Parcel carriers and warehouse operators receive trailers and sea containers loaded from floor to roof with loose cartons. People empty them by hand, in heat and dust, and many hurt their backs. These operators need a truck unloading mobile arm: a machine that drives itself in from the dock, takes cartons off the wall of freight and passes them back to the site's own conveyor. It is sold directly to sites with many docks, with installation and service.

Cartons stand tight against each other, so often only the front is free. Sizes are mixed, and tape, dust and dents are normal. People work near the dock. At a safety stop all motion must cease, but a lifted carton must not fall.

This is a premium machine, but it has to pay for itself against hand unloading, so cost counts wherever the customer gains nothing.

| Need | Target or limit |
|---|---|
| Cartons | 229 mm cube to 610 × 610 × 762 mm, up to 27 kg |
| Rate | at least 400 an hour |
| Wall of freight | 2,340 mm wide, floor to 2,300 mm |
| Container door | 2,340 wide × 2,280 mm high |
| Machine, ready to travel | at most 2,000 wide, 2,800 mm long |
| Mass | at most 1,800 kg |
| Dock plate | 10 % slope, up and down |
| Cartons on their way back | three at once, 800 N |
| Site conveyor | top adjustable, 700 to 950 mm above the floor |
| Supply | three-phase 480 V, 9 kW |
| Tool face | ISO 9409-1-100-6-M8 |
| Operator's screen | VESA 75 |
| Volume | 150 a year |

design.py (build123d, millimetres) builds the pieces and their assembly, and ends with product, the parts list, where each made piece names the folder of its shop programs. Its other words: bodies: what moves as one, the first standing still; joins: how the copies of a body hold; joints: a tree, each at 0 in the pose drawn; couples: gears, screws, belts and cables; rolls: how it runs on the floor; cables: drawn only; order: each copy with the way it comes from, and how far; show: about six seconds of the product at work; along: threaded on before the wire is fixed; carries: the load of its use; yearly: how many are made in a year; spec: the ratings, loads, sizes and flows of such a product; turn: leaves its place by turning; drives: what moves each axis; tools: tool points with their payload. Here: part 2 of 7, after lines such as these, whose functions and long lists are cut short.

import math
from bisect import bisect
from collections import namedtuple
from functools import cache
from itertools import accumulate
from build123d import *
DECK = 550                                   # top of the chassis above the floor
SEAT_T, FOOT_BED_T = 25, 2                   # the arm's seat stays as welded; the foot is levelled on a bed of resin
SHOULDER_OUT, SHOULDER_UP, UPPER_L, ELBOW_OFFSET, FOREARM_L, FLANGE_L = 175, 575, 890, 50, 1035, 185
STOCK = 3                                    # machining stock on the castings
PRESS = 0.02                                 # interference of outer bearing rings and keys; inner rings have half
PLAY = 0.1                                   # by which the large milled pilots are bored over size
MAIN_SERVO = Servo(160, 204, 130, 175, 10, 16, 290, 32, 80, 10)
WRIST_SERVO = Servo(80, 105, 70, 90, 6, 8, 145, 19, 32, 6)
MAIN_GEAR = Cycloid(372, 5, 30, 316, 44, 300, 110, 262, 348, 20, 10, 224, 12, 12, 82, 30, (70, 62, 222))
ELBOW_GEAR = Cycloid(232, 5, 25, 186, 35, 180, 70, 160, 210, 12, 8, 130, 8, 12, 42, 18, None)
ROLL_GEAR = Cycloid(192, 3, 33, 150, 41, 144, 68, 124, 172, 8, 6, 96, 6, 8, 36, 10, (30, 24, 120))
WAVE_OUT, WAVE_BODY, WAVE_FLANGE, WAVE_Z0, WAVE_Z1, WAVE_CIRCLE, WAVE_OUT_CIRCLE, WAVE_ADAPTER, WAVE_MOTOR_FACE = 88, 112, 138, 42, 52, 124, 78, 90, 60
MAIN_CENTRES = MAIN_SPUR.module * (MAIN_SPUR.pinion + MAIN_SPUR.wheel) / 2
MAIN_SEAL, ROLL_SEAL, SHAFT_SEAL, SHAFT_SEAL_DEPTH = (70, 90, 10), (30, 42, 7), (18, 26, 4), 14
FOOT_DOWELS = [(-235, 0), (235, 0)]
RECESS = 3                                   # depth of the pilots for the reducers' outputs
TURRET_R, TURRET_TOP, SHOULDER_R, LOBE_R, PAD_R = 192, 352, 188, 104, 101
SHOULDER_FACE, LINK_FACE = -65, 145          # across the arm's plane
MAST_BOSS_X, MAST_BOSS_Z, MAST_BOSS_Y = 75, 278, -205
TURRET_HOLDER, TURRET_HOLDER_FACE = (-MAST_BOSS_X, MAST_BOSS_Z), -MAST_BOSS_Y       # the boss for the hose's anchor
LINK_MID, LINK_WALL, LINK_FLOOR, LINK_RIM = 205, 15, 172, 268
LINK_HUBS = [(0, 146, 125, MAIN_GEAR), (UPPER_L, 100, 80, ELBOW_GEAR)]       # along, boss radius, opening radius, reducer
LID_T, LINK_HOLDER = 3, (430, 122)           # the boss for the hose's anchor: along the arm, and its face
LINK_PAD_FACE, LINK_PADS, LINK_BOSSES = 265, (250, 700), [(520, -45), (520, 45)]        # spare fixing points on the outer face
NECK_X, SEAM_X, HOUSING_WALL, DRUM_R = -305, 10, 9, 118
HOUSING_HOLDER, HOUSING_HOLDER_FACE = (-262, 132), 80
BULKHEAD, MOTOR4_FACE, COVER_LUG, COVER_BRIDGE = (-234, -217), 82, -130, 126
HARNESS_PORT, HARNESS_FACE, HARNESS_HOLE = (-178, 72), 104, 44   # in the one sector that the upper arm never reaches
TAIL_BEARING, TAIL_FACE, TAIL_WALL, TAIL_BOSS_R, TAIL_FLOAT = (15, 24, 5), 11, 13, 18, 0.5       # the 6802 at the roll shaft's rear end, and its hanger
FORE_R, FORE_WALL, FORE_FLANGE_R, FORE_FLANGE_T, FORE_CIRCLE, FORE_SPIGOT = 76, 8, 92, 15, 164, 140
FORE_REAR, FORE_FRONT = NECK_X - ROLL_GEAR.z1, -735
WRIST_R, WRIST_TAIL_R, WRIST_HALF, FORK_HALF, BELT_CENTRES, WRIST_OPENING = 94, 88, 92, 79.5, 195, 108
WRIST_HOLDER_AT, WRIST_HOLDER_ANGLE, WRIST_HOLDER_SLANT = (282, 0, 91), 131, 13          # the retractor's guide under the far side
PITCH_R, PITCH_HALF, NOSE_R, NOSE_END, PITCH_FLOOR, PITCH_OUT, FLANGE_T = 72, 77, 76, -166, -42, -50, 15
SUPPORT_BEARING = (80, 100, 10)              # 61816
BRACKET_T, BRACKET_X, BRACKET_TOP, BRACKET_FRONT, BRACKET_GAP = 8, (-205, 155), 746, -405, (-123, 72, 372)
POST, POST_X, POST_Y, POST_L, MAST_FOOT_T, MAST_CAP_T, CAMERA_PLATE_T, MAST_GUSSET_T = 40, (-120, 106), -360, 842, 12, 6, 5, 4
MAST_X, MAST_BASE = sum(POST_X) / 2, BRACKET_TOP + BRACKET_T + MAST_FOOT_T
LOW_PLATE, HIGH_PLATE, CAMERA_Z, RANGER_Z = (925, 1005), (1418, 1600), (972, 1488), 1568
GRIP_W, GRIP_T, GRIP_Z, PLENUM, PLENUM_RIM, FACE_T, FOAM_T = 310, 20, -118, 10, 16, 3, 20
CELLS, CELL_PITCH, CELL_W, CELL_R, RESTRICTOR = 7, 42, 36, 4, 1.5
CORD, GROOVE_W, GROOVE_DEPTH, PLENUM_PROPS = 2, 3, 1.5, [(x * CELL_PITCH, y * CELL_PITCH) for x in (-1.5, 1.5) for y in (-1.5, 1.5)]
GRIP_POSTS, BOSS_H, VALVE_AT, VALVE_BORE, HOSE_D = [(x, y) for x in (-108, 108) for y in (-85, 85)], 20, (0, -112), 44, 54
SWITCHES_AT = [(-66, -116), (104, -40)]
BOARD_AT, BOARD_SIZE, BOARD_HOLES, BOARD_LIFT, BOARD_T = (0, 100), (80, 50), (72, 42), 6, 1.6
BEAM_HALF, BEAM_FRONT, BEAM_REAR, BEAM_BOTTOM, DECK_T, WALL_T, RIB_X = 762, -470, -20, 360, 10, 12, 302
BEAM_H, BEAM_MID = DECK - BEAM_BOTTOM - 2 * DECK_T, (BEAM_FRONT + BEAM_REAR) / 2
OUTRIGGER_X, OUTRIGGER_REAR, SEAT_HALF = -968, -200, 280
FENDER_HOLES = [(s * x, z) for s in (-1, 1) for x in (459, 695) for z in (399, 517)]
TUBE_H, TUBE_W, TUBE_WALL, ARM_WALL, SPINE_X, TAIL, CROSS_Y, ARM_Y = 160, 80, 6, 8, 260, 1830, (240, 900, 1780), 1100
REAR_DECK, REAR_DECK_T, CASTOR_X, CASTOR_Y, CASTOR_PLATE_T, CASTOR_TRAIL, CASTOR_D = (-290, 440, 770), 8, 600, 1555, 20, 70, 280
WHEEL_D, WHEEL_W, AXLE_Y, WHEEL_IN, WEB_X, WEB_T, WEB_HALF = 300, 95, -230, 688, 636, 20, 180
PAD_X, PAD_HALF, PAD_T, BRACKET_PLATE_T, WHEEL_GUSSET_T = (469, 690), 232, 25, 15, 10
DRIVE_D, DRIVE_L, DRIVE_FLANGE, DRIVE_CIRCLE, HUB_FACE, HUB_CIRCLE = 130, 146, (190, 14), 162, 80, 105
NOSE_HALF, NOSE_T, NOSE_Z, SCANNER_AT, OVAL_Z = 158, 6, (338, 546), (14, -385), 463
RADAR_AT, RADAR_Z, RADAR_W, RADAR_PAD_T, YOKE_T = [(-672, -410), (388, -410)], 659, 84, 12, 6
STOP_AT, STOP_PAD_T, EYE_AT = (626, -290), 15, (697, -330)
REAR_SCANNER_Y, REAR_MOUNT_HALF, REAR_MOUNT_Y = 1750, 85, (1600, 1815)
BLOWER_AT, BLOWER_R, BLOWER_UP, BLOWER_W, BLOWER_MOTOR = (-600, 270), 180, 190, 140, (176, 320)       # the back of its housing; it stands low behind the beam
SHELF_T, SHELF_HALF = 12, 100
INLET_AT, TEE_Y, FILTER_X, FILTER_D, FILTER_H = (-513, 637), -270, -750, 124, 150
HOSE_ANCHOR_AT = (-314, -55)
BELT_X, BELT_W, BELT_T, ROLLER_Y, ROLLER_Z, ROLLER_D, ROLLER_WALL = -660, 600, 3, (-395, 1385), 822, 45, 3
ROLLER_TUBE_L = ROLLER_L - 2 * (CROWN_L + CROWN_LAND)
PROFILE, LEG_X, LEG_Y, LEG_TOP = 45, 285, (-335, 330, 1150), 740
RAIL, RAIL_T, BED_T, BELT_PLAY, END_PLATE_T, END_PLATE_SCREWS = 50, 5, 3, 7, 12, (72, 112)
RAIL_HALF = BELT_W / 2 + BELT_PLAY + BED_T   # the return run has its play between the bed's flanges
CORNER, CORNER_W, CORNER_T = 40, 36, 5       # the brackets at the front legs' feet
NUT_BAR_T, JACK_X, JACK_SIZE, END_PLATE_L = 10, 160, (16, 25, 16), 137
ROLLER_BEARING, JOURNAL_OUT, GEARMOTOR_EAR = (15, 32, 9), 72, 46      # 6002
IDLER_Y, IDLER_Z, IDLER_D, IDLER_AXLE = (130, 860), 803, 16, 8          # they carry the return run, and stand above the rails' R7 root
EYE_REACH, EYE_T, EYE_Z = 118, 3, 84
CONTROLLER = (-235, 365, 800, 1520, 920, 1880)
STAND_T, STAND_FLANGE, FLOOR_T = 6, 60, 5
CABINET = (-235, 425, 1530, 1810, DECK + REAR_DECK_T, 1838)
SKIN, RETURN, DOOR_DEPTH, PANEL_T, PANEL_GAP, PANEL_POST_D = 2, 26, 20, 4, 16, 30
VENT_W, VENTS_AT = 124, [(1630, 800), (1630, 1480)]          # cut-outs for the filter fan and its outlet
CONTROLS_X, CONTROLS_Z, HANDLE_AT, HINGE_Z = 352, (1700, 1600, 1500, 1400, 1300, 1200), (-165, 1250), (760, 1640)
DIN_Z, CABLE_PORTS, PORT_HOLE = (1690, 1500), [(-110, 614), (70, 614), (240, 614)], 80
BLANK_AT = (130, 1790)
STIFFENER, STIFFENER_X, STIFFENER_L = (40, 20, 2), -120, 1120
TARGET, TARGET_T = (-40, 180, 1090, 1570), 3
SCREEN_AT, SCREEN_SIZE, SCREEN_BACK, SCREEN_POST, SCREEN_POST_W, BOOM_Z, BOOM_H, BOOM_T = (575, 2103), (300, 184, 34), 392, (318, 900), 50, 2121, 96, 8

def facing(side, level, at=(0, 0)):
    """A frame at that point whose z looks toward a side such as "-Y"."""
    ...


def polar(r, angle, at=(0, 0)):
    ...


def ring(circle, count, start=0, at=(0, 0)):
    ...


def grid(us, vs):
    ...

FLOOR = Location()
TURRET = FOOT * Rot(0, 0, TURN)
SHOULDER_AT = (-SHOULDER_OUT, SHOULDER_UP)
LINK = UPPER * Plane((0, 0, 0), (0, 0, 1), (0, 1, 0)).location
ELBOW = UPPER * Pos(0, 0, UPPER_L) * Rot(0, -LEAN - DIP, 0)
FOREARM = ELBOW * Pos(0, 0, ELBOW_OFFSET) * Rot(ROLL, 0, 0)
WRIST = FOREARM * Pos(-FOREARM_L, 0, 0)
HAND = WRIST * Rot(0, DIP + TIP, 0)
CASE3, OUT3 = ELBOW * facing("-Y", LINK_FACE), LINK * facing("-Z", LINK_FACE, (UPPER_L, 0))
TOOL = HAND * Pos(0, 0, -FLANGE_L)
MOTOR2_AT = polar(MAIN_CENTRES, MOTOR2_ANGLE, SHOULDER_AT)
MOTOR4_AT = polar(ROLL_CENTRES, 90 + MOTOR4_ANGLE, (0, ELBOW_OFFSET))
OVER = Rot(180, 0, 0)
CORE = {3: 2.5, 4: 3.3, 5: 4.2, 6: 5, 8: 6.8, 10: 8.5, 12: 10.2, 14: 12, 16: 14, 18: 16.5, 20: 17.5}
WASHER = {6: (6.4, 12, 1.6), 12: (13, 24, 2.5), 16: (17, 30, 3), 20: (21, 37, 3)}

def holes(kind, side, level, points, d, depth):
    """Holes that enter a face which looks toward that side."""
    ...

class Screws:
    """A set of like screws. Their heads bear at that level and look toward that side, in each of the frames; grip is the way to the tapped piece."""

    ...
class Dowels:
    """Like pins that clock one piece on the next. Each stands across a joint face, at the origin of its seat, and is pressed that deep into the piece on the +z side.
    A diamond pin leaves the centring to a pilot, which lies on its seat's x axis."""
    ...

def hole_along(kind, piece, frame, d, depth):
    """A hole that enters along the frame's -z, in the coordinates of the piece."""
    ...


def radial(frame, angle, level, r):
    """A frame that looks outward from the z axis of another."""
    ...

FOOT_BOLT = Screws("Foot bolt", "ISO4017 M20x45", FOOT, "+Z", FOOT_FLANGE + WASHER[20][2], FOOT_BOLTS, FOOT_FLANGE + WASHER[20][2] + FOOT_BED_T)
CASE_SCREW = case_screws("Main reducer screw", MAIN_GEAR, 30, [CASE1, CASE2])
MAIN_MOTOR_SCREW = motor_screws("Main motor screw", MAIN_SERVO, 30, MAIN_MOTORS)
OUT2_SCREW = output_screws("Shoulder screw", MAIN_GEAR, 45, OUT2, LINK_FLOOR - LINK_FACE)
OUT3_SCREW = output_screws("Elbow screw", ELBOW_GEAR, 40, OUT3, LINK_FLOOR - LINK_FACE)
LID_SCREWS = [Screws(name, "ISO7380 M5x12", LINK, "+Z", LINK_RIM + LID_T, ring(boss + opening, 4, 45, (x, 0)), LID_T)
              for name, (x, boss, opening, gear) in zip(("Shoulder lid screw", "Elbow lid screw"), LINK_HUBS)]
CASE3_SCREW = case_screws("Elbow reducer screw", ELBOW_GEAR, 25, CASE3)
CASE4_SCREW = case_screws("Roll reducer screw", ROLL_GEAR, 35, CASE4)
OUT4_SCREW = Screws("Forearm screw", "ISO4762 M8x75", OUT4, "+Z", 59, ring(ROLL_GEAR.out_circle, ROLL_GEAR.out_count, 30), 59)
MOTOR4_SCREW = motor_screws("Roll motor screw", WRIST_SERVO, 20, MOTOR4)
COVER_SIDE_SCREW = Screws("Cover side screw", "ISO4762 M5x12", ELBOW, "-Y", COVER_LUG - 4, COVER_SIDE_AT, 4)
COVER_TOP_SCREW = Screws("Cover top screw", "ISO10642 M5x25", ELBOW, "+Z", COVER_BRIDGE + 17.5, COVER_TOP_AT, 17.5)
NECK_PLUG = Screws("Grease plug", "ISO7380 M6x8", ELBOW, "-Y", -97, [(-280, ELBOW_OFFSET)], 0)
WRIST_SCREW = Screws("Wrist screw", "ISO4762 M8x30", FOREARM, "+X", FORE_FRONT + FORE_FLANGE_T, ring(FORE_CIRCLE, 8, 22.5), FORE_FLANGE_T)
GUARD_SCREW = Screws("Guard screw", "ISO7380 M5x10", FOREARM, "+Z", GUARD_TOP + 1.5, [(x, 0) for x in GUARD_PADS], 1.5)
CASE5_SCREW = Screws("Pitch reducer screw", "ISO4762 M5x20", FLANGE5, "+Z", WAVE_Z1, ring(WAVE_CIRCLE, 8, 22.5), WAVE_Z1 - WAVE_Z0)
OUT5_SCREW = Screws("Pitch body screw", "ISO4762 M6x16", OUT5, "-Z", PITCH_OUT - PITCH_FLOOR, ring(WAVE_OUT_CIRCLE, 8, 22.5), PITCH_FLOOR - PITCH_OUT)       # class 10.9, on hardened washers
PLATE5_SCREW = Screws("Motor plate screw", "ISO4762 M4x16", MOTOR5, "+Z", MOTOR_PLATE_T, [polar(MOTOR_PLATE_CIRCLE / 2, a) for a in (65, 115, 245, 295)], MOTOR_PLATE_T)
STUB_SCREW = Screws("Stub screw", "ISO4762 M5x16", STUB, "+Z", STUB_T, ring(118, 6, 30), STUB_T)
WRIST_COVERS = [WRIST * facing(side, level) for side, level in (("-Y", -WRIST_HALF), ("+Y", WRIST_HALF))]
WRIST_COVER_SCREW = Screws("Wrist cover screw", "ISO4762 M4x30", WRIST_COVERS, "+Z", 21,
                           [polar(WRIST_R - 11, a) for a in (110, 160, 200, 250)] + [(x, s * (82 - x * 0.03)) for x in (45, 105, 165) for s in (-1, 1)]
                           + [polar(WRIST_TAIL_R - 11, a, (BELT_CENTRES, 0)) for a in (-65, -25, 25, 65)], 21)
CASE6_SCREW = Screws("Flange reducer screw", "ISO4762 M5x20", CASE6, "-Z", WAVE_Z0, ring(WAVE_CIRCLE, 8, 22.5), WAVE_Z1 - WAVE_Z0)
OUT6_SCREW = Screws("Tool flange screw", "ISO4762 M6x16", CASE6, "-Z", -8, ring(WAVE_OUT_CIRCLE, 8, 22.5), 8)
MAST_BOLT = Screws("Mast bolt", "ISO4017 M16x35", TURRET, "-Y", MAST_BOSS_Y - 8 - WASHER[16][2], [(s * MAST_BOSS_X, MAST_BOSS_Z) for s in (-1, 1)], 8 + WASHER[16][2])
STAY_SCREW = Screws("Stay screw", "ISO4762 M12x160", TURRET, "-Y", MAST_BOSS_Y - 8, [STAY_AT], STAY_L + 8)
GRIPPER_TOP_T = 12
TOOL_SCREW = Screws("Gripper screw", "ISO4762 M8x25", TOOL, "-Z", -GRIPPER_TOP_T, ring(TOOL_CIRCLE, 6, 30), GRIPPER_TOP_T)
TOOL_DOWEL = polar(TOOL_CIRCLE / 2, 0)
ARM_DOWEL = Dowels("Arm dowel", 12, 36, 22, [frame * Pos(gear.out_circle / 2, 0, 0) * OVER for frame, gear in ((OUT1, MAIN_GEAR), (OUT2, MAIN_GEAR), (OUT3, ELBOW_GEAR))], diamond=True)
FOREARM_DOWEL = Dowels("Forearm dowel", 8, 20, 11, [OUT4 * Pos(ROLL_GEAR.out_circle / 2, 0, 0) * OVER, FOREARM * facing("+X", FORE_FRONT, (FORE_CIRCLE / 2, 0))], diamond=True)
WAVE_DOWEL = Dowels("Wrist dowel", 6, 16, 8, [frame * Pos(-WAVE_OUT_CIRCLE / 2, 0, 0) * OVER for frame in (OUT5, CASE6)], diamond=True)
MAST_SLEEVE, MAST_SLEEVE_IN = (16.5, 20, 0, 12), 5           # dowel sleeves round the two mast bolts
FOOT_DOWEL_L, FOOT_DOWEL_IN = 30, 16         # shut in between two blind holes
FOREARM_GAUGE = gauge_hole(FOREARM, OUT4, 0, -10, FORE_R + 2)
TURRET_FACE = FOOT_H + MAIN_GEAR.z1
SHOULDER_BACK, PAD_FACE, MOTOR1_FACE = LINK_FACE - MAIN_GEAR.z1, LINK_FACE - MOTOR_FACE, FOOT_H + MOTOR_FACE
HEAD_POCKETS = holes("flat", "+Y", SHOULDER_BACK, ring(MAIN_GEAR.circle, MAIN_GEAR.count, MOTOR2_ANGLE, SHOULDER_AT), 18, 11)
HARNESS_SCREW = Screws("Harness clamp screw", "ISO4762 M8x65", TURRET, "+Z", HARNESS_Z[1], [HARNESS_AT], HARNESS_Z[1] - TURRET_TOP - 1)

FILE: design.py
TURRET_HOLES = (CASE_SCREW.taps(TURRET, every=True) + HEAD_POCKETS + MAIN_MOTOR_SCREW.taps(TURRET, every=True) + MAST_BOLT.taps(TURRET) + STAY_SCREW.taps(TURRET)
                + holes("seat", "-Y", MAST_BOSS_Y, [(s * MAST_BOSS_X, MAST_BOSS_Z) for s in (-1, 1)], MAST_SLEEVE[1], MAST_SLEEVE_IN)
                + holes("seat", "-Z", TURRET_FACE, [(0, 0)], MAIN_GEAR.pilot + 2 * PLAY, 16) + holes("seat", "+Y", SHOULDER_BACK, [SHOULDER_AT], MAIN_GEAR.pilot + 2 * PLAY, 16)
                + holes("seat", "+Z", MOTOR1_FACE, [(MAIN_CENTRES, 0)], MAIN_SERVO.pilot, 8) + holes("seat", "-Y", PAD_FACE, [MOTOR2_AT], MAIN_SERVO.pilot, 8)
                + holes("seat", "-Z", TURRET_TOP - 16, [(0, 0)], MAIN_SEAL[1], MAIN_SEAL[2]) + holes("seat", "-Y", PAD_FACE, [SHOULDER_AT], MAIN_SEAL[1], MAIN_SEAL[2]))
TURRET_TUBE_WAY = holes("flat", "-Z", TURRET_TOP - 16 - STOCK, [(0, 0)], 120, STOCK) + holes("flat", "-Z", TURRET_TOP - 16, [(0, 0)], MAIN_GEAR.tube[0] + 6, 28)
OIL_AT, OIL_FACE, SHOULDER_PLUG_FACE = [(20, -132), (20, 132)], TURRET_TOP - 3, SHOULDER_FACE + 1.5
BREATHER_PORTS = [TURRET * facing("+Z", OIL_FACE, OIL_AT[0]), TURRET * facing("-Y", SHOULDER_PLUG_FACE, polar(138, 112, SHOULDER_AT))]
PLUG_PORTS = [TURRET * facing("+Z", OIL_FACE, OIL_AT[1]), TURRET * facing("-Y", SHOULDER_PLUG_FACE, (-112, 377))]
OIL_SPOTS = [hole_along("flat", TURRET, port * Pos(0, 0, 4), 26, 4) for port in (BREATHER_PORTS[1], PLUG_PORTS[1])]
OIL_HOLES = ([hole_along("tap through", TURRET, port, 18, depth) for port, depth in zip(BREATHER_PORTS + PLUG_PORTS, (17, 19, 17))]
             + [hole_along("tap", TURRET, PLUG_PORTS[1], 18, 14), hole_along("way", TURRET, PLUG_PORTS[1], CORE[18], -SHOULDER_PLUG_FACE)] + HARNESS_SCREW.taps(TURRET, 20))
TURRET_HOLDER_HOLES = holes("tap", "+Y", TURRET_HOLDER_FACE, [TURRET_HOLDER], 10, 15)
TURRET_NOTCHES = [360 * k / MAIN_GEAR.count for k in range(MAIN_GEAR.count)]
NOTCH_W, NOTCH_H = 22, 13
LINK_HOLES = ([h for s in (OUT2_SCREW, OUT3_SCREW) for h in s.clear(LINK, WASHER[12][2]) + s.spots(LINK, 25, 5, WASHER[12][2])] + [h for k in (1, 2) for h in ARM_DOWEL.tight(LINK, k, LINK_FLOOR + 2 - LINK_FACE)]
              + holes("tap", "+Y", LINK_HOLDER[1], [(LINK_HOLDER[0], LINK_MID)], 10, 16) + [h for s in LID_SCREWS for h in s.taps(LINK)] + holes("tap", "+Z", LINK_PAD_FACE, grid(LINK_PADS, (-18, 18)) + LINK_BOSSES, 8, 10)
              + [h for x, boss, opening, gear in LINK_HUBS for h in holes("seat", "-Z", LINK_FACE - RECESS, [(x, 0)], gear.carrier + PLAY, RECESS)])
DRUM_FACE = LINK_FACE - ELBOW_GEAR.z1
# Axes 3 and 4 are greased through a nipple, and let the old grease out at the plug opposite
GREASE_PORTS = [radial(CASE3, angle, 15, ELBOW_GEAR.flange / 2) for angle in (90, 270)]
NIPPLES = [GREASE_PORTS[0], ELBOW * facing("+Y", 97, (-278, ELBOW_OFFSET))]
RELIEF_PLUG = Screws("Relief plug", "ISO4762 M6x8", GREASE_PORTS[1], "+Z", 0, [(0, 0)], 0)
ELBOW_GREASE_WAYS = [hole_along(kind, CASE3, port, d, depth) for port in GREASE_PORTS for kind, d, depth in (("tap", 6, 10), ("way", CORE[6], 37))]
ROLL_GREASE_WAYS = ([hole_along("flat", ELBOW, NIPPLES[1] * Pos(0, 0, 4), 14, 4), hole_along("tap", ELBOW, NIPPLES[1], 6, 10)]
                    + [hole_along("clear", ELBOW, port, CORE[6], 24) for port in (NIPPLES[1], NECK_PLUG.seats[0])])
HOUSING_HOLES = (CASE3_SCREW.taps(ELBOW) + CASE4_SCREW.taps(ELBOW) + MOTOR4_SCREW.taps(ELBOW) + COVER_SIDE_SCREW.taps(ELBOW, 10) + COVER_TOP_SCREW.taps(ELBOW, 16)
                 + holes("tap", "+Y", HOUSING_HOLDER_FACE, [HOUSING_HOLDER], 10, 16) + NECK_PLUG.spots(ELBOW, 14, 4) + NECK_PLUG.taps(ELBOW) + ROLL_GREASE_WAYS
                 + holes("flat", "+Y", HARNESS_FACE + 1, [HARNESS_PORT], HARNESS_HOLE, 30) + holes("seat", "-X", BULKHEAD[0] + 9, [MOTOR4_AT], SHAFT_SEAL[1], SHAFT_SEAL_DEPTH - 9)
                 + holes("seat", "+Y", DRUM_FACE, [(0, 0)], ELBOW_GEAR.pilot + PLAY, 12) + holes("seat", "-X", NECK_X, [(0, ELBOW_OFFSET)], ROLL_GEAR.pilot + PLAY, 10)
                 + holes("seat", "-X", BULKHEAD[0], [(0, ELBOW_OFFSET)], ROLL_SEAL[1], ROLL_SEAL[2]) + holes("flat", "-X", BULKHEAD[0], [(0, ELBOW_OFFSET)], 34, 19)
                 + holes("seat", "-X", BULKHEAD[0], [MOTOR4_AT], 32 - PRESS, 9) + holes("flat", "-X", BULKHEAD[0], [MOTOR4_AT], 21, 19)
                 + holes("seat", "+X", MOTOR4_FACE, [MOTOR4_AT], WRIST_SERVO.pilot, 13))
TAIL_HOLES = holes("seat", "+X", TAIL_FACE, [MOTOR4_AT], TAIL_BEARING[1], TAIL_BEARING[2] + TAIL_FLOAT) + holes("flat", "+X", TAIL_FACE, [MOTOR4_AT], 21, TAIL_WALL + 1)
FOREARM_HOLES = OUT4_SCREW.taps(FOREARM) + WRIST_SCREW.clear(FOREARM) + GUARD_SCREW.taps(FOREARM) + FOREARM_DOWEL.tight(FOREARM) + FOREARM_DOWEL.tight(FOREARM, 1, FORE_FLANGE_T) + FOREARM_GAUGE
WRIST_REAR = FOREARM_L + FORE_FRONT
CHEEK = WRIST_HALF - FORK_HALF
WRIST_HOLDER = WRIST * Rot(-WRIST_HOLDER_ANGLE, 0, 0) * Pos(WRIST_HOLDER_AT) * Rot(0, 0, -WRIST_HOLDER_SLANT)
WRIST_HOLDER_HOLES = [hole_along("tap", WRIST, WRIST_HOLDER * Pos(0, 0, 1), 10, 16)]
WRIST_HOLES = (WRIST_SCREW.taps(WRIST) + FOREARM_DOWEL.sliding(WRIST, 1) + CASE5_SCREW.taps(WRIST, CHEEK) + STUB_SCREW.taps(WRIST, CHEEK) + PLATE5_SCREW.taps(WRIST, CHEEK)
               + [h._replace(kind="tap through", depth=CHEEK) if h.at.X < 130 else h for h in WRIST_COVER_SCREW.taps(WRIST, every=True)]
               + holes("seat", "-Y", -WRIST_HALF, [(0, 0)], WAVE_BODY + PLAY, CHEEK + 1) + holes("seat", "+Y", WRIST_HALF, [(0, 0)], SUPPORT_BEARING[1] + 2 + PLAY, CHEEK + 1)
               + holes("seat", "+X", WRIST_REAR, [(0, 0)], FORE_SPIGOT + PLAY, 6))
JACKING_AT = [(18, -82), (18, 82)]           # threads by which the cover is pushed off
WRIST_COVER_HOLES = (WRIST_COVER_SCREW.clear(WRIST_COVERS[0]) + WRIST_COVER_SCREW.spots(WRIST_COVERS[0], 8, 16)
                     + holes("flat", "+Z", 37, JACKING_AT, 14, 23) + holes("tap through", "+Z", 14, JACKING_AT, 6, 14))
NOSE_SEAT = FLANGE_T - FLANGE_L + WAVE_Z1
PITCH_HOLES = (OUT5_SCREW.clear(HAND, WASHER[6][2]) + OUT5_SCREW.spots(HAND, 13, 5, WASHER[6][2]) + CASE6_SCREW.taps(HAND) + WAVE_DOWEL.tight(HAND, 0, 10)
               + holes("flat", "-Y", -PITCH_HALF, [(0, 0)], WAVE_BODY + 4, PITCH_HALF + PITCH_OUT - 1.5) + holes("seat", "-Y", PITCH_OUT - 1.5, [(0, 0)], WAVE_OUT, 1.5)
               + holes("seat", "+Y", PITCH_HALF, [(0, 0)], SUPPORT_BEARING[1] - PRESS, SUPPORT_BEARING[2]) + holes("seat", "-Z", NOSE_END, [(0, 0)], WAVE_FLANGE + PLAY, NOSE_SEAT - NOSE_END))

# ---------------------------------------------------------------- mast and gripper: places and fastenings
BRACKET_BACK = TURRET * facing("-Y", MAST_BOSS_Y)
BRACKET_GUSSETS = [TURRET * facing("+X", x) for x in (BRACKET_X[0] + BRACKET_T, BRACKET_X[1] - 2 * BRACKET_T)]
BRACKET_ROOF = TURRET * facing("+Z", BRACKET_TOP)
MAST = TURRET * Pos(MAST_X, POST_Y, MAST_BASE)
POST_HALF = (POST_X[1] - POST_X[0]) / 2
POSTS = [MAST * Pos(s * POST_HALF, 0, 0) for s in (-1, 1)]
MAST_FOOT, MAST_CAP = MAST * Pos(0, 0, -MAST_FOOT_T), MAST * Pos(0, 0, POST_L)
MAST_GUSSETS = [MAST * facing("+X", x) for x in (-POST_HALF - POST / 2 - MAST_GUSSET_T, POST_HALF + POST / 2)]
LOW_MOUNT, HIGH_MOUNT = (TURRET * facing("-Y", y, (MAST_X, 0)) for y in (POST_Y - POST / 2, POST_Y + POST / 2 + CAMERA_PLATE_T))
CAMERAS = [mount * Pos(0, z, CAMERA_PLATE_T) for mount, z in zip((LOW_MOUNT, HIGH_MOUNT), CAMERA_Z)]
RANGER = HIGH_MOUNT * Pos(0, RANGER_Z, CAMERA_PLATE_T)
MAST_FOOT_SCREW = Screws("Mast foot screw", "ISO4762 M8x20", MAST, "+Z", 0, grid((-65, 65), (-10, 80)), MAST_FOOT_T)
POST_FOOT_SCREW = Screws("Post foot screw", "ISO10642 M8x30", POSTS, "-Z", -MAST_FOOT_T, [(0, 0)], MAST_FOOT_T)
POST_CAP_SCREW = Screws("Post cap screw", "ISO7380 M8x25", POSTS, "+Z", POST_L + MAST_CAP_T, [(0, 0)], MAST_CAP_T)
GUSSET_POST_SCREWS = [Screws(name, "ISO7380 M5x12", MAST, side, s * (POST_HALF + POST / 2 + MAST_GUSSET_T), [(0, 40), (0, 90), (45, -MAST_FOOT_T / 2), (85, -MAST_FOOT_T / 2)], MAST_GUSSET_T)
                      for name, side, s in (("Left gusset screw", "-X", -1), ("Right gusset screw", "+X", 1))]
LOW_PLATE_SCREW = Screws("Low plate screw", "ISO4762 M6x16", LOW_MOUNT, "+Z", CAMERA_PLATE_T, grid((-POST_HALF, POST_HALF), (LOW_PLATE[0] + 16, LOW_PLATE[1] - 16)), CAMERA_PLATE_T)
HIGH_PLATE_SCREW = Screws("High plate screw", "ISO4762 M6x16", HIGH_MOUNT, "-Z", 0, grid((-POST_HALF, POST_HALF), (HIGH_PLATE[0] + 20, HIGH_PLATE[1] - 40)), CAMERA_PLATE_T)
CAMERA_SCREW = Screws("Camera screw", "ISO4762 M4x12", CAMERAS + [RANGER], "-Z", -CAMERA_PLATE_T, [(-40, 0), (40, 0)], CAMERA_PLATE_T)
BOX = TURRET * facing("-Y", MAST_BOSS_Y, (5, 451))
BOX_SCREW = Screws("Resolver box screw", "ISO10642 M6x16", BOX, "+Z", BRACKET_T, [(-35, -100), (35, -100)], BRACKET_T)
CLIPS_AT, CONDUIT_D, CLIP_UP = [(112, z) for z in (400, 490)], 28, 17
CLIP_Y, RANGER_SOCKET = MAST_BOSS_Y - BRACKET_T - CLIP_UP, (-40, RANGER_Z + 16)
MAST_DOWEL = Dowels("Mast dowel", 6, 20, BRACKET_T, [MAST_FOOT * Pos(x, 30, 0) * OVER for x in (-95, 95)])
BRACKET_BACK_HOLES = holes("tap through", "+Z", BRACKET_T, CLIPS_AT, 6, BRACKET_T) + MAST_BOLT.holes("ream", BRACKET_BACK, WASHER[16][2], MAST_SLEEVE[1], BRACKET_T, False) + STAY_SCREW.clear(BRACKET_BACK, depth=BRACKET_T) + BOX_SCREW.clear(BRACKET_BACK)
BRACKET_ROOF_HOLES = MAST_FOOT_SCREW.taps(BRACKET_ROOF, BRACKET_T) + [h for k in (0, 1) for h in MAST_DOWEL.tight(BRACKET_ROOF, k, BRACKET_T)]
MAST_FOOT_HOLES = [h for k in (0, 1) for h in MAST_DOWEL.sliding(MAST_FOOT, k, MAST_FOOT_T)] + MAST_FOOT_SCREW.clear(MAST_FOOT) + POST_FOOT_SCREW.clear(MAST_FOOT, every=True) + [h for s in GUSSET_POST_SCREWS for h in s.taps(MAST_FOOT)[2:]]
POST_HOLES = (POST_FOOT_SCREW.taps(POSTS[0]) + POST_CAP_SCREW.taps(POSTS[0]) + GUSSET_POST_SCREWS[0].taps(POSTS[0])[:2] + GUSSET_POST_SCREWS[1].taps(POSTS[1])[:2]
              + LOW_PLATE_SCREW.taps(POSTS[0])[:2] + HIGH_PLATE_SCREW.taps(POSTS[0])[:2])

GRIP_TOP = TOOL * Pos(0, 0, -GRIPPER_TOP_T)
SUCTION = TOOL * Pos(0, 0, GRIP_Z - GRIP_T)
FACE_SHEET, FOAM = SUCTION * Pos(0, 0, -FACE_T), SUCTION * Pos(0, 0, -FACE_T - FOAM_T)
GRIP_POST_L = -GRIPPER_TOP_T - GRIP_Z - BOSS_H
VALVE, BOARD_BASE = TOOL * Pos(*VALVE_AT, GRIP_Z), TOOL * Pos(*BOARD_AT, GRIP_Z)
BOARD_POINTS = grid(*((-v / 2, v / 2) for v in BOARD_HOLES))
CELL_POINTS = grid(*[[CELL_PITCH * (k - CELLS // 2) for k in range(CELLS)]] * 2)
POST_TOP_SCREW = Screws("Gripper post screw", "ISO4762 M6x25", TOOL, "+Z", 0, GRIP_POSTS, GRIPPER_TOP_T)
POST_BOTTOM_SCREW = Screws("Suction plate screw", "ISO4762 M6x40", SUCTION, "-Z", PLENUM, GRIP_POSTS, GRIP_T - PLENUM + BOSS_H)           # all screws through the plenum's roof have sealant
NECK_SCREW = Screws("Neck screw", "ISO4762 M8x25", SUCTION, "-Z", PLENUM, [(0, 20), (0, -20)], GRIP_T - PLENUM)
VALVE_SCREW = Screws("Valve screw", "ISO4762 M5x16", SUCTION, "-Z", PLENUM, [polar(31, a, VALVE_AT) for a in (35, 145, 215, 325)], GRIP_T - PLENUM)
FACE_SCREW = Screws("Face sheet screw", "ISO10642 M4x12", FACE_SHEET, "-Z", 0, [p for a, b in grid((-2.5 * CELL_PITCH, 2.5 * CELL_PITCH), (-1, 1)) for p in ((a, b * (GRIP_W / 2 - 8)), (b * (GRIP_W / 2 - 8), a))], FACE_T)
PROP_SCREW = Screws("Plenum screw", "ISO10642 M4x18", FACE_SHEET, "-Z", 0, PLENUM_PROPS, FACE_T + PLENUM)
FACE_SHEET_HOLES = FACE_SCREW.clear(FACE_SHEET) + PROP_SCREW.clear(FACE_SHEET, depth=FACE_T) + holes("clear", "+Z", FACE_T, CELL_POINTS, RESTRICTOR, FACE_T)
BOARD_SCREW = Screws("Board screw", "ISO4762 M3x12", BOARD_BASE, "+Z", BOARD_LIFT + BOARD_T, BOARD_POINTS, BOARD_LIFT + BOARD_T)
BOARD_COVER_SCREW = Screws("Board cover screw", "ISO4762 M4x8", BOARD_BASE, "+Z", 3.5, [(s * (BOARD_SIZE[0] / 2 + 13), 0) for s in (-1, 1)], 3.5)
GRIP_TOP_HOLES = TOOL_SCREW.clear(GRIP_TOP) + POST_TOP_SCREW.clear(GRIP_TOP) + holes("ream", "+Z", GRIPPER_TOP_T, [TOOL_DOWEL], 8, GRIPPER_TOP_T)
SUCTION_HOLES = (POST_BOTTOM_SCREW.clear(SUCTION, depth=GRIP_T - PLENUM) + NECK_SCREW.clear(SUCTION) + VALVE_SCREW.clear(SUCTION) + FACE_SCREW.taps(SUCTION) + PROP_SCREW.taps(SUCTION)
                 + BOARD_SCREW.taps(SUCTION) + BOARD_COVER_SCREW.taps(SUCTION) + holes("tap through", "+Z", GRIP_T, SWITCHES_AT, 10, GRIP_T - PLENUM))
TOOL_FLANGE_HOLES = (OUT6_SCREW.clear(TOOL) + OUT6_SCREW.spots(TOOL, 11, FLANGE_T - OUT6_SCREW.grip) + TOOL_SCREW.taps(TOOL, FLANGE_T + 1.5) + holes("ream", "-Z", 0, [TOOL_DOWEL], 8, FLANGE_T + 1.5)
                     + holes("ream", "-Z", 0, [(-WAVE_OUT_CIRCLE / 2, 0)], WAVE_DOWEL.shank, FLANGE_T))

# ---------------------------------------------------------------- chassis: places and fastenings
BEAM_FLOOR, DECK_PLATE = facing("+Z", BEAM_BOTTOM), facing("+Z", DECK - DECK_T)
BEAM_FACE, BEAM_BACK = facing("-Y", BEAM_FRONT + WALL_T), facing("-Y", BEAM_REAR)
BEAM_ENDS = [facing("+X", x, (BEAM_MID, BEAM_BOTTOM + DECK_T)) for x in (-BEAM_HALF, BEAM_HALF - WALL_T)]
BEAM_RIBS = [facing("+X", s * RIB_X - WALL_T / 2, (BEAM_MID, BEAM_BOTTOM + DECK_T)) for s in (-1, 1)]
SEAT, REAR_PLATE, CASTOR_PLATE = facing("+Z", DECK), facing("+Z", DECK), facing("+Z", DECK - TUBE_H - CASTOR_PLATE_T, (0, CASTOR_Y))
SPINES = [Pos(s * SPINE_X, BEAM_REAR, DECK - TUBE_H / 2) for s in (-1, 1)]
ARM_TUBE = Pos(OUTRIGGER_X, ARM_Y, DECK - TUBE_W / 2)
TUBE_CAPS = [frame * Pos(0, TAIL - BEAM_REAR, 0) * Rot(-90, 0, 0) for frame in SPINES] + [ARM_TUBE * Rot(0, -90, 0)]
SIDES = [Pos(0, AXLE_Y, 0) * Rot(0, 0, a) for a in (180, 0)]                     # left and right wheel
WHEEL_PAD, BRACKET_PLATE = facing("+Z", BEAM_BOTTOM - PAD_T), facing("+Z", BEAM_BOTTOM - PAD_T - BRACKET_PLATE_T)
WEB_TOP = BEAM_BOTTOM - PAD_T - BRACKET_PLATE_T
WEB = facing("+X", WEB_X - WEB_T, (0, WHEEL_D / 2))
HUBS = [side * facing("+X", WEB_X, (0, WHEEL_D / 2)) for side in SIDES]
BRACKET_BOLT = Screws("Bracket bolt", "ISO4017 M12x35", SIDES, "-Z", WEB_TOP, grid((PAD_X[0] + 20, PAD_X[1] - 20), (20 - PAD_HALF, PAD_HALF - 20)), BRACKET_PLATE_T)
DRIVE_SCREW = Screws("Hub drive screw", "ISO4762 M10x30", HUBS, "+Z", DRIVE_FLANGE[1], ring(DRIVE_CIRCLE, 6), DRIVE_FLANGE[1])
WHEEL_BOLT = Screws("Wheel bolt", "ISO4017 M12x30", HUBS, "+Z", HUB_FACE + 14, ring(HUB_CIRCLE, 5, 90), 14)
CASTORS = [CASTOR_PLATE * Pos(s * CASTOR_X, 0, 0) for s in (-1, 1)]
CASTOR_BOLT = Screws("Castor bolt", "ISO4017 M12x25", CASTORS, "-Z", -10, grid((-85, 85), (-60, 60)), 10)

CASTOR_WHEELS = [Pos(s * CASTOR_X, CASTOR_Y + CASTOR_TRAIL, CASTOR_D / 2) for s in (-1, 1)]
CLEAT, CLEAT_H, MAINS_D = CASTOR_PLATE * Pos(420, 0, CASTOR_PLATE_T), 42, 22
CLEAT_SCREW = Screws("Cleat screw", "ISO4762 M8x55", CLEAT, "+Z", CLEAT_H, [(-26, 0), (26, 0)], CLEAT_H)
ANCHOR = facing("+Y", BEAM_REAR, (560, 470)) * Rot(0, 0, 90)                                                                              # the fixed end of the cameras' conduit
BEAM_BACK_HOLES = [hole_along("tap through", BEAM_BACK, ANCHOR, 6, WALL_T)]
NOSE = Pos(0, BEAM_FRONT, 0)
NOSE_SCREW = Screws("Sensor plate screw", "ISO4762 M10x16", NOSE, "-Y", -NOSE_T, grid((-133, 133), (395, 520)), NOSE_T)
OVAL, REAR_MOUNT = facing("-Y", BEAM_FRONT - NOSE_T, (0, OVAL_Z)), Pos(0, 0, CASTOR_PLATE.position.Z - NOSE_T)
SCANNERS = [Pos(*SCANNER_AT, NOSE_Z[0]), REAR_MOUNT * Pos(0, REAR_SCANNER_Y, 0) * Rot(0, 0, 180)]
REAR_MOUNT_SCREW = Screws("Scanner mount screw", "ISO4762 M8x20", REAR_MOUNT, "-Z", 0, grid((-68, 68), (REAR_MOUNT_Y[0] + 14, REAR_MOUNT_Y[0] + 48)), NOSE_T)
OVAL_SCREW = Screws("Front camera screw", "ISO10642 M5x16", OVAL, "-Z", -NOSE_T, [(-35, 0), (35, 0)], NOSE_T)
SCANNER_SCREW = Screws("Scanner screw", "ISO4762 M5x16", SCANNERS, "+Z", NOSE_T, grid((-45, 45), (-35, 35)), NOSE_T)
SPARE_AT = [(s * x, z) for s in (-1, 1) for x, z in ((133, 458), (68, 398), (89, 376), (44, 376))]
NOSE_HOLES = NOSE_SCREW.clear(NOSE) + OVAL_SCREW.clear(NOSE) + SCANNER_SCREW.clear(NOSE) + holes("clear", "-Y", -NOSE_T, SPARE_AT, 6, NOSE_T)
REAR_MOUNT_HOLES = REAR_MOUNT_SCREW.clear(REAR_MOUNT) + SCANNER_SCREW.clear(REAR_MOUNT, every=True)[4:]
RADAR_PADS = [Pos(*at, DECK) for at in RADAR_AT]
YOKES = [pad * Pos(0, 0, RADAR_PAD_T) for pad in RADAR_PADS]
RADARS = [Pos(*at, RADAR_Z) for at in RADAR_AT]
RADAR_PAD_SCREW = Screws("Radar pad screw", "ISO7380 M8x20", RADAR_PADS, "+Z", RADAR_PAD_T, [(-68, -38), (68, -38)], RADAR_PAD_T)
YOKE_SCREW = Screws("Yoke screw", "ISO10642 M6x20", RADAR_PADS, "-Z", 0, [(-14, 0), (14, 0)], RADAR_PAD_T)
RADAR_SCREWS = [Screws(name, "ISO4762 M5x16", RADARS, side, s * (RADAR_W / 2 + YOKE_T), [(0, 0)], YOKE_T) for name, side, s in (("Radar left screw", "-X", -1), ("Radar right screw", "+X", 1))]
STOP_PAD, STOP_BOX = Pos(*STOP_AT, DECK), Pos(*STOP_AT, DECK + STOP_PAD_T)
STOP_SCREW = Screws("Stop box screw", "ISO4762 M5x12", STOP_BOX, "+Z", 4, [(0, -48), (0, 48)], 4)
SHELF = facing("+Z", DECK - TUBE_H - SHELF_T, (0, BLOWER_AT[1] + SHELF_HALF - 20))
BLOWER, INLET = Pos(*BLOWER_AT, DECK - TUBE_H), Pos(INLET_AT[0], TEE_Y, DECK)
BLOWER_SCREW = Screws("Blower screw", "ISO4762 M10x20", BLOWER, "+Z", 8, grid((-135, 135), (30, 155)), 8)
INLET_SCREW = Screws("Inlet stand screw", "ISO4762 M8x16", INLET, "+Z", 6, grid((-76, 76), (-62, 62)), 6)
SHELF_HOLES = BLOWER_SCREW.taps(SHELF, SHELF_T)
HOSE_ANCHORS = [Pos(*HOSE_ANCHOR_AT, DECK) * Rot(0, 0, -90), TURRET * facing("+Y", TURRET_HOLDER_FACE, TURRET_HOLDER), LINK * facing("+Y", LINK_HOLDER[1], (LINK_HOLDER[0], LINK_MID))]
HOLDER = ELBOW * facing("+Y", HOUSING_HOLDER_FACE, HOUSING_HOLDER) * Rot(0, 0, -50)
BUNDLE_CLIPS = [Pos(x, REAR_DECK[2] + 15, DECK + REAR_DECK_T) for x in (0, -200)]
LEAD_CLIPS = {"floor": [Pos(s * x, AXLE_Y, BEAM_BOTTOM) * OVER * Rot(0, 0, -90 * s) for s in (-1, 1) for x in (320, 400)],
              "deck": [Pos(x, y, DECK) * Rot(0, 0, 180) for x, y in ((400, -60), (-339, -130), (-339, -330))],
              "rear deck": [Pos(170, REAR_DECK[2] + 15, DECK + REAR_DECK_T) * Rot(0, 0, 180)],
              "castor plate": [CASTOR_PLATE * Pos(-40, -50, 0) * Rot(0, 180, 0)]}


def clip_taps(clips, piece, t):
    return [hole_along("tap through", piece, clip, 6, t) for clip in clips]


# ---------------------------------------------------------------- conveyor: places and fastenings
CONVEYOR = Pos(BELT_X, 0, 0)
RAIL_Z, SILL_L = LEG_TOP + PROFILE, LEG_Y[2] - LEG_Y[0] - PROFILE
LEGS = [CONVEYOR * Pos(s * LEG_X, y, DECK) for y in LEG_Y[::2] for s in (-1, 1)]
SHORT_LEGS = [CONVEYOR * Pos(s * LEG_X, LEG_Y[1], DECK + PROFILE) for s in (-1, 1)]
SILLS = [CONVEYOR * facing("+Y", LEG_Y[0] + PROFILE / 2, (s * LEG_X, DECK + PROFILE / 2)) for s in (-1, 1)]
CROSSBARS = [CONVEYOR * facing("+X", -LEG_X - PROFILE / 2, (y, LEG_TOP + PROFILE / 2)) for y in LEG_Y]
BED = Pos(BELT_X, sum(ROLLER_Y) / 2, ROLLER_Z)
ROLLER_SPAN = ROLLER_Y[1] - ROLLER_Y[0]
RAIL_L = ROLLER_SPAN - 54
RAILS = [BED * Pos(s * (RAIL_HALF + RAIL_T), 0, RAIL_Z - ROLLER_Z) * Rot(0, 0, 90 + 90 * s) for s in (-1, 1)]
ROLLERS = [Pos(BELT_X, y, ROLLER_Z) for y in ROLLER_Y]
END_PLATES = [roller * Plane((s * (RAIL_HALF + RAIL_T), 0, 0), (0, inward, 0), (s, 0, 0)).location for roller, inward in zip(ROLLERS, (1, -1)) for s in (-1, 1)]
JOURNALS = [frame * Pos(0, 0, ROLLER_TUBE_L / 2 - RAIL_HALF - RAIL_T) for frame in END_PLATES]
GEARMOTOR = END_PLATES[3] * Pos(0, 0, END_PLATE_T)
SILL_END_SCREWS = [Screws(name, standard, CONVEYOR, side, y + s * (PROFILE / 2 + t), [(k * LEG_X, DECK + PROFILE / 2) for k in (-1, 1)], PROFILE + t)
                   for name, standard, side, y, s, t in (("Front leg screw", "ISO4762 M8x65", "-Y", LEG_Y[0], -1, CORNER_T), ("Rear leg screw", "ISO4762 M8x60", "+Y", LEG_Y[2], 1, 0))]
CORNERS = [leg * Pos(0, -PROFILE / 2, 0) for leg in LEGS[:2]]
CORNER_SCREW = Screws("Corner screw", "ISO4762 M8x16", CORNERS, "+Z", CORNER_T, [(0, 14 - CORNER)], CORNER_T)
SHORT_LEG_SCREW = Screws("Middle leg screw", "ISO4762 M8x60", SHORT_LEGS, "-Z", -PROFILE, [(0, 0)], PROFILE)
SILL_SCREW = Screws("Sill screw", "ISO4762 M8x55", CONVEYOR, "+Z", DECK + PROFILE, grid((-LEG_X, LEG_X), (-255, ARM_Y - 35)), PROFILE)
RAIL_SCREW = Screws("Rail screw", "ISO7380 M8x65", CONVEYOR, "+Z", RAIL_Z + RAIL_T, grid((-LEG_X, LEG_X), LEG_Y), PROFILE + RAIL_T)
BED_SCREWS = [Screws(name, "ISO7380 M5x16", BED, side, s * (RAIL_HALF + RAIL_T), [(y, 2) for y in (-600, -200, 200, 600)], RAIL_T + BED_T) for name, side, s in (("Left bed screw", "-X", -1), ("Right bed screw", "+X", 1))]
IDLERS = [Pos(BELT_X, y, IDLER_Z) for y in IDLER_Y]
IDLER_SCREWS = [Screws(name, "ISO7380 M5x16", IDLERS, side, s * (RAIL_HALF + RAIL_T), [(0, 0)], RAIL_T) for name, side, s in (("Left idler screw", "-X", -1), ("Right idler screw", "+X", 1))]
IDLER_TAPS = [h for s in IDLER_SCREWS for h in s.taps(IDLERS[0])]
END_PLATE_SCREW = Screws("End plate screw", "ISO4762 M8x30", END_PLATES, "+Z", END_PLATE_T, [(x, 0) for x in END_PLATE_SCREWS], END_PLATE_T + RAIL_T + BED_T)
NUT_BARS, JACKS = [frame * Pos(0, 0, -RAIL_T - BED_T - NUT_BAR_T) for frame in END_PLATES], [frame * Pos(JACK_X, 0, 0) for frame in END_PLATES[:2]]
JACK_SCREW = Screws("Tension screw", "ISO4017 M8x50", END_PLATES[:2], "+X", END_PLATE_L + 50, [(0, JACK_SIZE[2] / 2)], END_PLATE_L + 50 - JACK_X - JACK_SIZE[0])
NUT_BAR_HOLES, JACK_HOLES = END_PLATE_SCREW.taps(NUT_BARS[0], NUT_BAR_T), JACK_SCREW.taps(JACKS[0], JACK_SIZE[0])
GEARMOTOR_SCREW = Screws("Torque arm screw", "ISO4762 M6x16", GEARMOTOR, "+Z", 6, [(GEARMOTOR_EAR, 0)], 6)
SHAFT_END_SCREW = Screws("Shaft end screw", "ISO4762 M5x16", GEARMOTOR, "+Z", 63.5, [(0, 0)], 3.5)
EYE_BRACKET = Pos(BELT_X, LEG_Y[0], LEG_TOP)
EYE_BRACKET_SCREW = Screws("Eye bracket screw", "ISO4762 M6x55", EYE_BRACKET, "-Z", -EYE_T, [(-28, 0), (28, 0)], PROFILE + EYE_T)
EYE_PLATE = EYE_BRACKET * facing("-Y", -EYE_REACH)
EYE_PLATE_SCREW = Screws("Eye plate screw", "ISO4762 M6x14", EYE_PLATE, "+Z", EYE_T, [(-21, 25), (21, 25)], 2 * EYE_T)
PHOTO_EYE = EYE_PLATE * Pos(0, EYE_Z, 0) * OVER
PHOTO_EYE_SCREW = Screws("Photo eye screw", "ISO4762 M4x12", PHOTO_EYE, "-Z", -EYE_T, [(-12, 0), (12, 0)], EYE_T)
END_PLATE_HOLES = GEARMOTOR_SCREW.taps(END_PLATES[3], END_PLATE_T) + holes("seat", "-Z", 0, [(0, 0)], ROLLER_BEARING[1] - PRESS, ROLLER_BEARING[2])
LEG_HOLES = SILL_END_SCREWS[0].clear(LEGS[0], CORNER_T)[:1] + RAIL_SCREW.taps(LEGS[0])[:1]
SHORT_LEG_HOLES = SHORT_LEG_SCREW.taps(SHORT_LEGS[0]) + RAIL_SCREW.taps(SHORT_LEGS[0])[1:2]
SILL_HOLES = [s.taps(SILLS[0])[0] for s in SILL_END_SCREWS] + SILL_SCREW.clear(SILLS[0])[:2] + SHORT_LEG_SCREW.clear(SILLS[0])
CROSSBAR_HOLES = RAIL_SCREW.clear(CROSSBARS[0], RAIL_T)[::3] + EYE_BRACKET_SCREW.clear(CROSSBARS[0], EYE_T)
RAIL_HOLES = [RAIL_SCREW.clear(rail, depth=RAIL_T)[3 * k:3 * k + 3] + BED_SCREWS[k].clear(rail, depth=RAIL_T) + IDLER_SCREWS[k].clear(rail, every=True)
              + [h for h in END_PLATE_SCREW.clear(rail, END_PLATE_T, RAIL_T, True) if abs(h.at.X) < 1]
              for k, rail in enumerate(RAILS)]
BED_HOLES = [h for s in BED_SCREWS for h in s.clear(BED, RAIL_T)] + END_PLATE_SCREW.clear(BED, END_PLATE_T + RAIL_T, every=True)

# ---------------------------------------------------------------- cabinets and screen: places and fastenings
CONTROL = Pos((CONTROLLER[0] + CONTROLLER[1]) / 2, CONTROLLER[2], CONTROLLER[4])
CONTROL_W, CONTROL_L, CONTROL_H = (b - a for a, b in zip(CONTROLLER[::2], CONTROLLER[1::2]))
STAND_H = CONTROLLER[4] - DECK - REAR_DECK_T
STANDS = [CONTROL * Pos(0, y, -STAND_H) * Rot(0, 0, a) for y, a in ((STAND_FLANGE, 180), (CONTROL_L - 130, 0))]
STAND_SIDES = [CONTROL * facing("+X", s * (CONTROL_W / 2 - 14) - STAND_T / 2, (0, -STAND_H)) for s in (-1, 1)]
STAND_FOOT_SCREW = Screws("Stand foot screw", "ISO4762 M8x14", STANDS, "+Z", STAND_T, [(x, 36) for x in (-260, -110, 110, 260)], STAND_T)
STAND_TOP_SCREW = Screws("Controller screw", "ISO4762 M8x16", STANDS, "-Z", STAND_H - STAND_T, [(-250, 36), (250, 36)], STAND_T)
TARGET_PLATE = facing("-Y", CONTROLLER[2])
TARGET_SCREW = Screws("Target screw", "ISO7380 M5x10", TARGET_PLATE, "+Z", TARGET_T, grid((TARGET[0] + 12, TARGET[1] - 12), (TARGET[2] + 12, TARGET[3] - 12)), TARGET_T)
POST_FOOT = Pos(*SCREEN_POST, CONTROLLER[5])
SCREEN_POST_AT = POST_FOOT * Pos(0, 0, 8)
POST_PLATE_SCREW = Screws("Screen post screw", "ISO4762 M8x16", POST_FOOT, "+Z", 8, grid((-24, 24), (-52, 52)), 8)
BOOM = Pos(SCREEN_POST[0], SCREEN_POST[1] - SCREEN_POST_W / 2, BOOM_Z)
SCREEN = facing("-Y", SCREEN_BACK, SCREEN_AT)
SCREEN_SCREW = Screws("Screen screw", "ISO4762 M4x16", SCREEN, "-Z", -BOOM_T, grid((-37.5, 37.5), [BOOM_Z - SCREEN_AT[1] + v for v in (-37.5, 37.5)]), BOOM_T)     # VESA 75

CASE = Pos((CABINET[0] + CABINET[1]) / 2, CABINET[2], CABINET[4])
CASE_W, CASE_D, CASE_H = (b - a for a, b in zip(CABINET[::2], CABINET[1::2]))
CASE_TOP = CASE * Pos(0, 0, CASE_H - SKIN)
DOOR = CASE * Pos(0, CASE_D + 1, CASE_H / 2)
DOOR_FACE = CABINET[3] + 1 + DOOR_DEPTH
PANEL_FACE = CABINET[2] + SKIN + PANEL_GAP + PANEL_T
PANEL = facing("+Y", PANEL_FACE - PANEL_T, (CASE.position.X, 0))
PANEL_Z = (660, 1790)
PANEL_POINTS = grid((CABINET[0] + 62, CABINET[1] - 62), (PANEL_Z[0] + 20, PANEL_Z[1] - 20))
CASE_SCREW_DOWN = Screws("Cabinet screw", "ISO4762 M8x14", CASE, "+Z", FLOOR_T, grid((-250, 250), (50, 196)), FLOOR_T)
PANEL_SCREW = Screws("Panel screw", "ISO4762 M8x16", FLOOR, "+Y", PANEL_FACE, PANEL_POINTS, PANEL_T)
DIN_RAILS = [facing("+Y", PANEL_FACE, (CASE.position.X, z)) for z in DIN_Z]
DIN_SCREW = Screws("Top-hat rail screw", "ISO7380 M4x6", DIN_RAILS, "+Z", 1, [(-250, 0), (250, 0)], 1)
ON_RAILS = {"Residual current breaker": (72, 85, 72, [(0, 225)]), "Breaker": (54, 85, 72, [(0, x) for x in range(158, -70, -56)]), "Contactor": (55, 90, 100, [(0, -124), (0, -182)]), "Fuse block": (54, 85, 72, [(0, -240)]),
            "Logic supply": (66, 124, 127, [(1, 190)]), "Circuit protector": (44, 124, 120, [(1, 125)]), "Safety controller": (135, 100, 120, [(1, 25)]), "Network switch": (62, 130, 105, [(1, -85)]),
            "Field module": (50, 100, 75, [(1, -150)]), "Terminal block": (70, 56, 48, [(1, -220)])}
ON_PANEL = {"Inverter": (90, 170, 150, [(270, 1250), (170, 1250)]), "Brake chopper": (60, 170, 130, [(85, 1250)]), "Wheel controller": (70, 170, 110, [(-80, 1250), (5, 1250)]),
            "Traction supply": (150, 300, 120, [(240, 900)]), "Vision computer": (250, 280, 130, [(10, 900)])}
PANEL_UNITS = {name: [facing("+Y", PANEL_FACE, at) for at in places] for name, (w, h, d, places) in ON_PANEL.items()}
UNIT_SCREWS = {name: Screws(f"{name} screw", "ISO4762 M4x8", PANEL_UNITS[name], "+Z", 3, grid((16 - w / 2, w / 2 - 16), (-h / 2 - 10, h / 2 + 10)), 3) for name, (w, h, d, places) in ON_PANEL.items()}
PANEL_HOLES = PANEL_SCREW.clear(PANEL) + [h for s in (DIN_SCREW, *UNIT_SCREWS.values()) for h in s.taps(PANEL, PANEL_T, True)]
CONTROLS = [facing("+Y", DOOR_FACE, (CONTROLS_X, z)) for z in CONTROLS_Z]
HANDLE, ISOLATOR = facing("+Y", DOOR_FACE, HANDLE_AT), facing("+X", CABINET[1], (1700, 1690))
HINGES = [Pos(CABINET[1] + 7, CABINET[3] - 5.5, z) for z in HINGE_Z]
MAINS_PORT = facing("+X", CABINET[1], (1700, 640))
VENTS = [facing("+X", CABINET[1], at) for at in VENTS_AT]
EARTHS = [facing("+X", CABINET[0] + SKIN, (1720, 1560)), facing("-Y", DOOR_FACE - SKIN, (250, 1100)), Pos(-40, 1490, DECK + REAR_DECK_T)]     # shell, door and chassis
PORTS = [facing("-Y", CABINET[2], at) for at in CABLE_PORTS]
DOOR_SILLS = [CASE * facing("+Y", CASE_D - SKIN, (0, z)) for z in (FLOOR_T + RETURN / 2, CASE_H - SKIN - RETURN / 2)]
DOOR_STIFFENER = Pos(STIFFENER_X, DOOR_FACE - SKIN - STIFFENER[1] / 2, DOOR.position.Z - STIFFENER_L / 2)
STIFFENER_ENDS = [DOOR_STIFFENER * OVER, DOOR_STIFFENER * Pos(0, 0, STIFFENER_L)]
BLANK = facing("+Y", DOOR_FACE, BLANK_AT)
LEGENDS_Z = CONTROLS_Z[:4] + CONTROLS_Z[5:]                    # the stop button has its yellow collar instead

DECK_HOLES = (RADAR_PAD_SCREW.taps(DECK_PLATE, DECK_T, True) + INLET_SCREW.taps(DECK_PLATE, DECK_T) + SILL_SCREW.taps(DECK_PLATE, DECK_T)[::2] + CORNER_SCREW.taps(DECK_PLATE, DECK_T, True)
              + holes("tap through", "+Z", DECK_T, [EYE_AT], 12, DECK_T) + holes("tap through", "+Z", DECK_T, [HOSE_ANCHOR_AT], 10, DECK_T) + clip_taps(LEAD_CLIPS["deck"], DECK_PLATE, DECK_T))
BEAM_FLOOR_HOLES = clip_taps(LEAD_CLIPS["floor"], BEAM_FLOOR, DECK_T)
EYE_PAD_HOLES = holes("tap through", "+Z", DECK_T, [(0, 0)], 12, DECK_T)
BEAM_FACE_HOLES = NOSE_SCREW.taps(BEAM_FACE, WALL_T) + holes("tap through", "+Z", WALL_T, FENDER_HOLES, 12, WALL_T)
SEAT_HOLES = FOOT_BOLT.taps(SEAT, SEAT_T) + holes("pin", "+Z", SEAT_T, FOOT_DOWELS, 12, FOOT_DOWEL_IN - FOOT_BED_T + 1.5)
REAR_PLATE_HOLES = STAND_FOOT_SCREW.taps(REAR_PLATE, REAR_DECK_T, True) + CASE_SCREW_DOWN.taps(REAR_PLATE, REAR_DECK_T) + clip_taps(BUNDLE_CLIPS + LEAD_CLIPS["rear deck"], REAR_PLATE, REAR_DECK_T)
ARM_TUBE_HOLES = SILL_SCREW.taps(ARM_TUBE, ARM_WALL)[1::2]
WHEEL_PAD_HOLES = BRACKET_BOLT.taps(SIDES[0] * WHEEL_PAD, PAD_T)
WEB_HOLES = DRIVE_SCREW.taps(SIDES[0] * WEB, WEB_T)
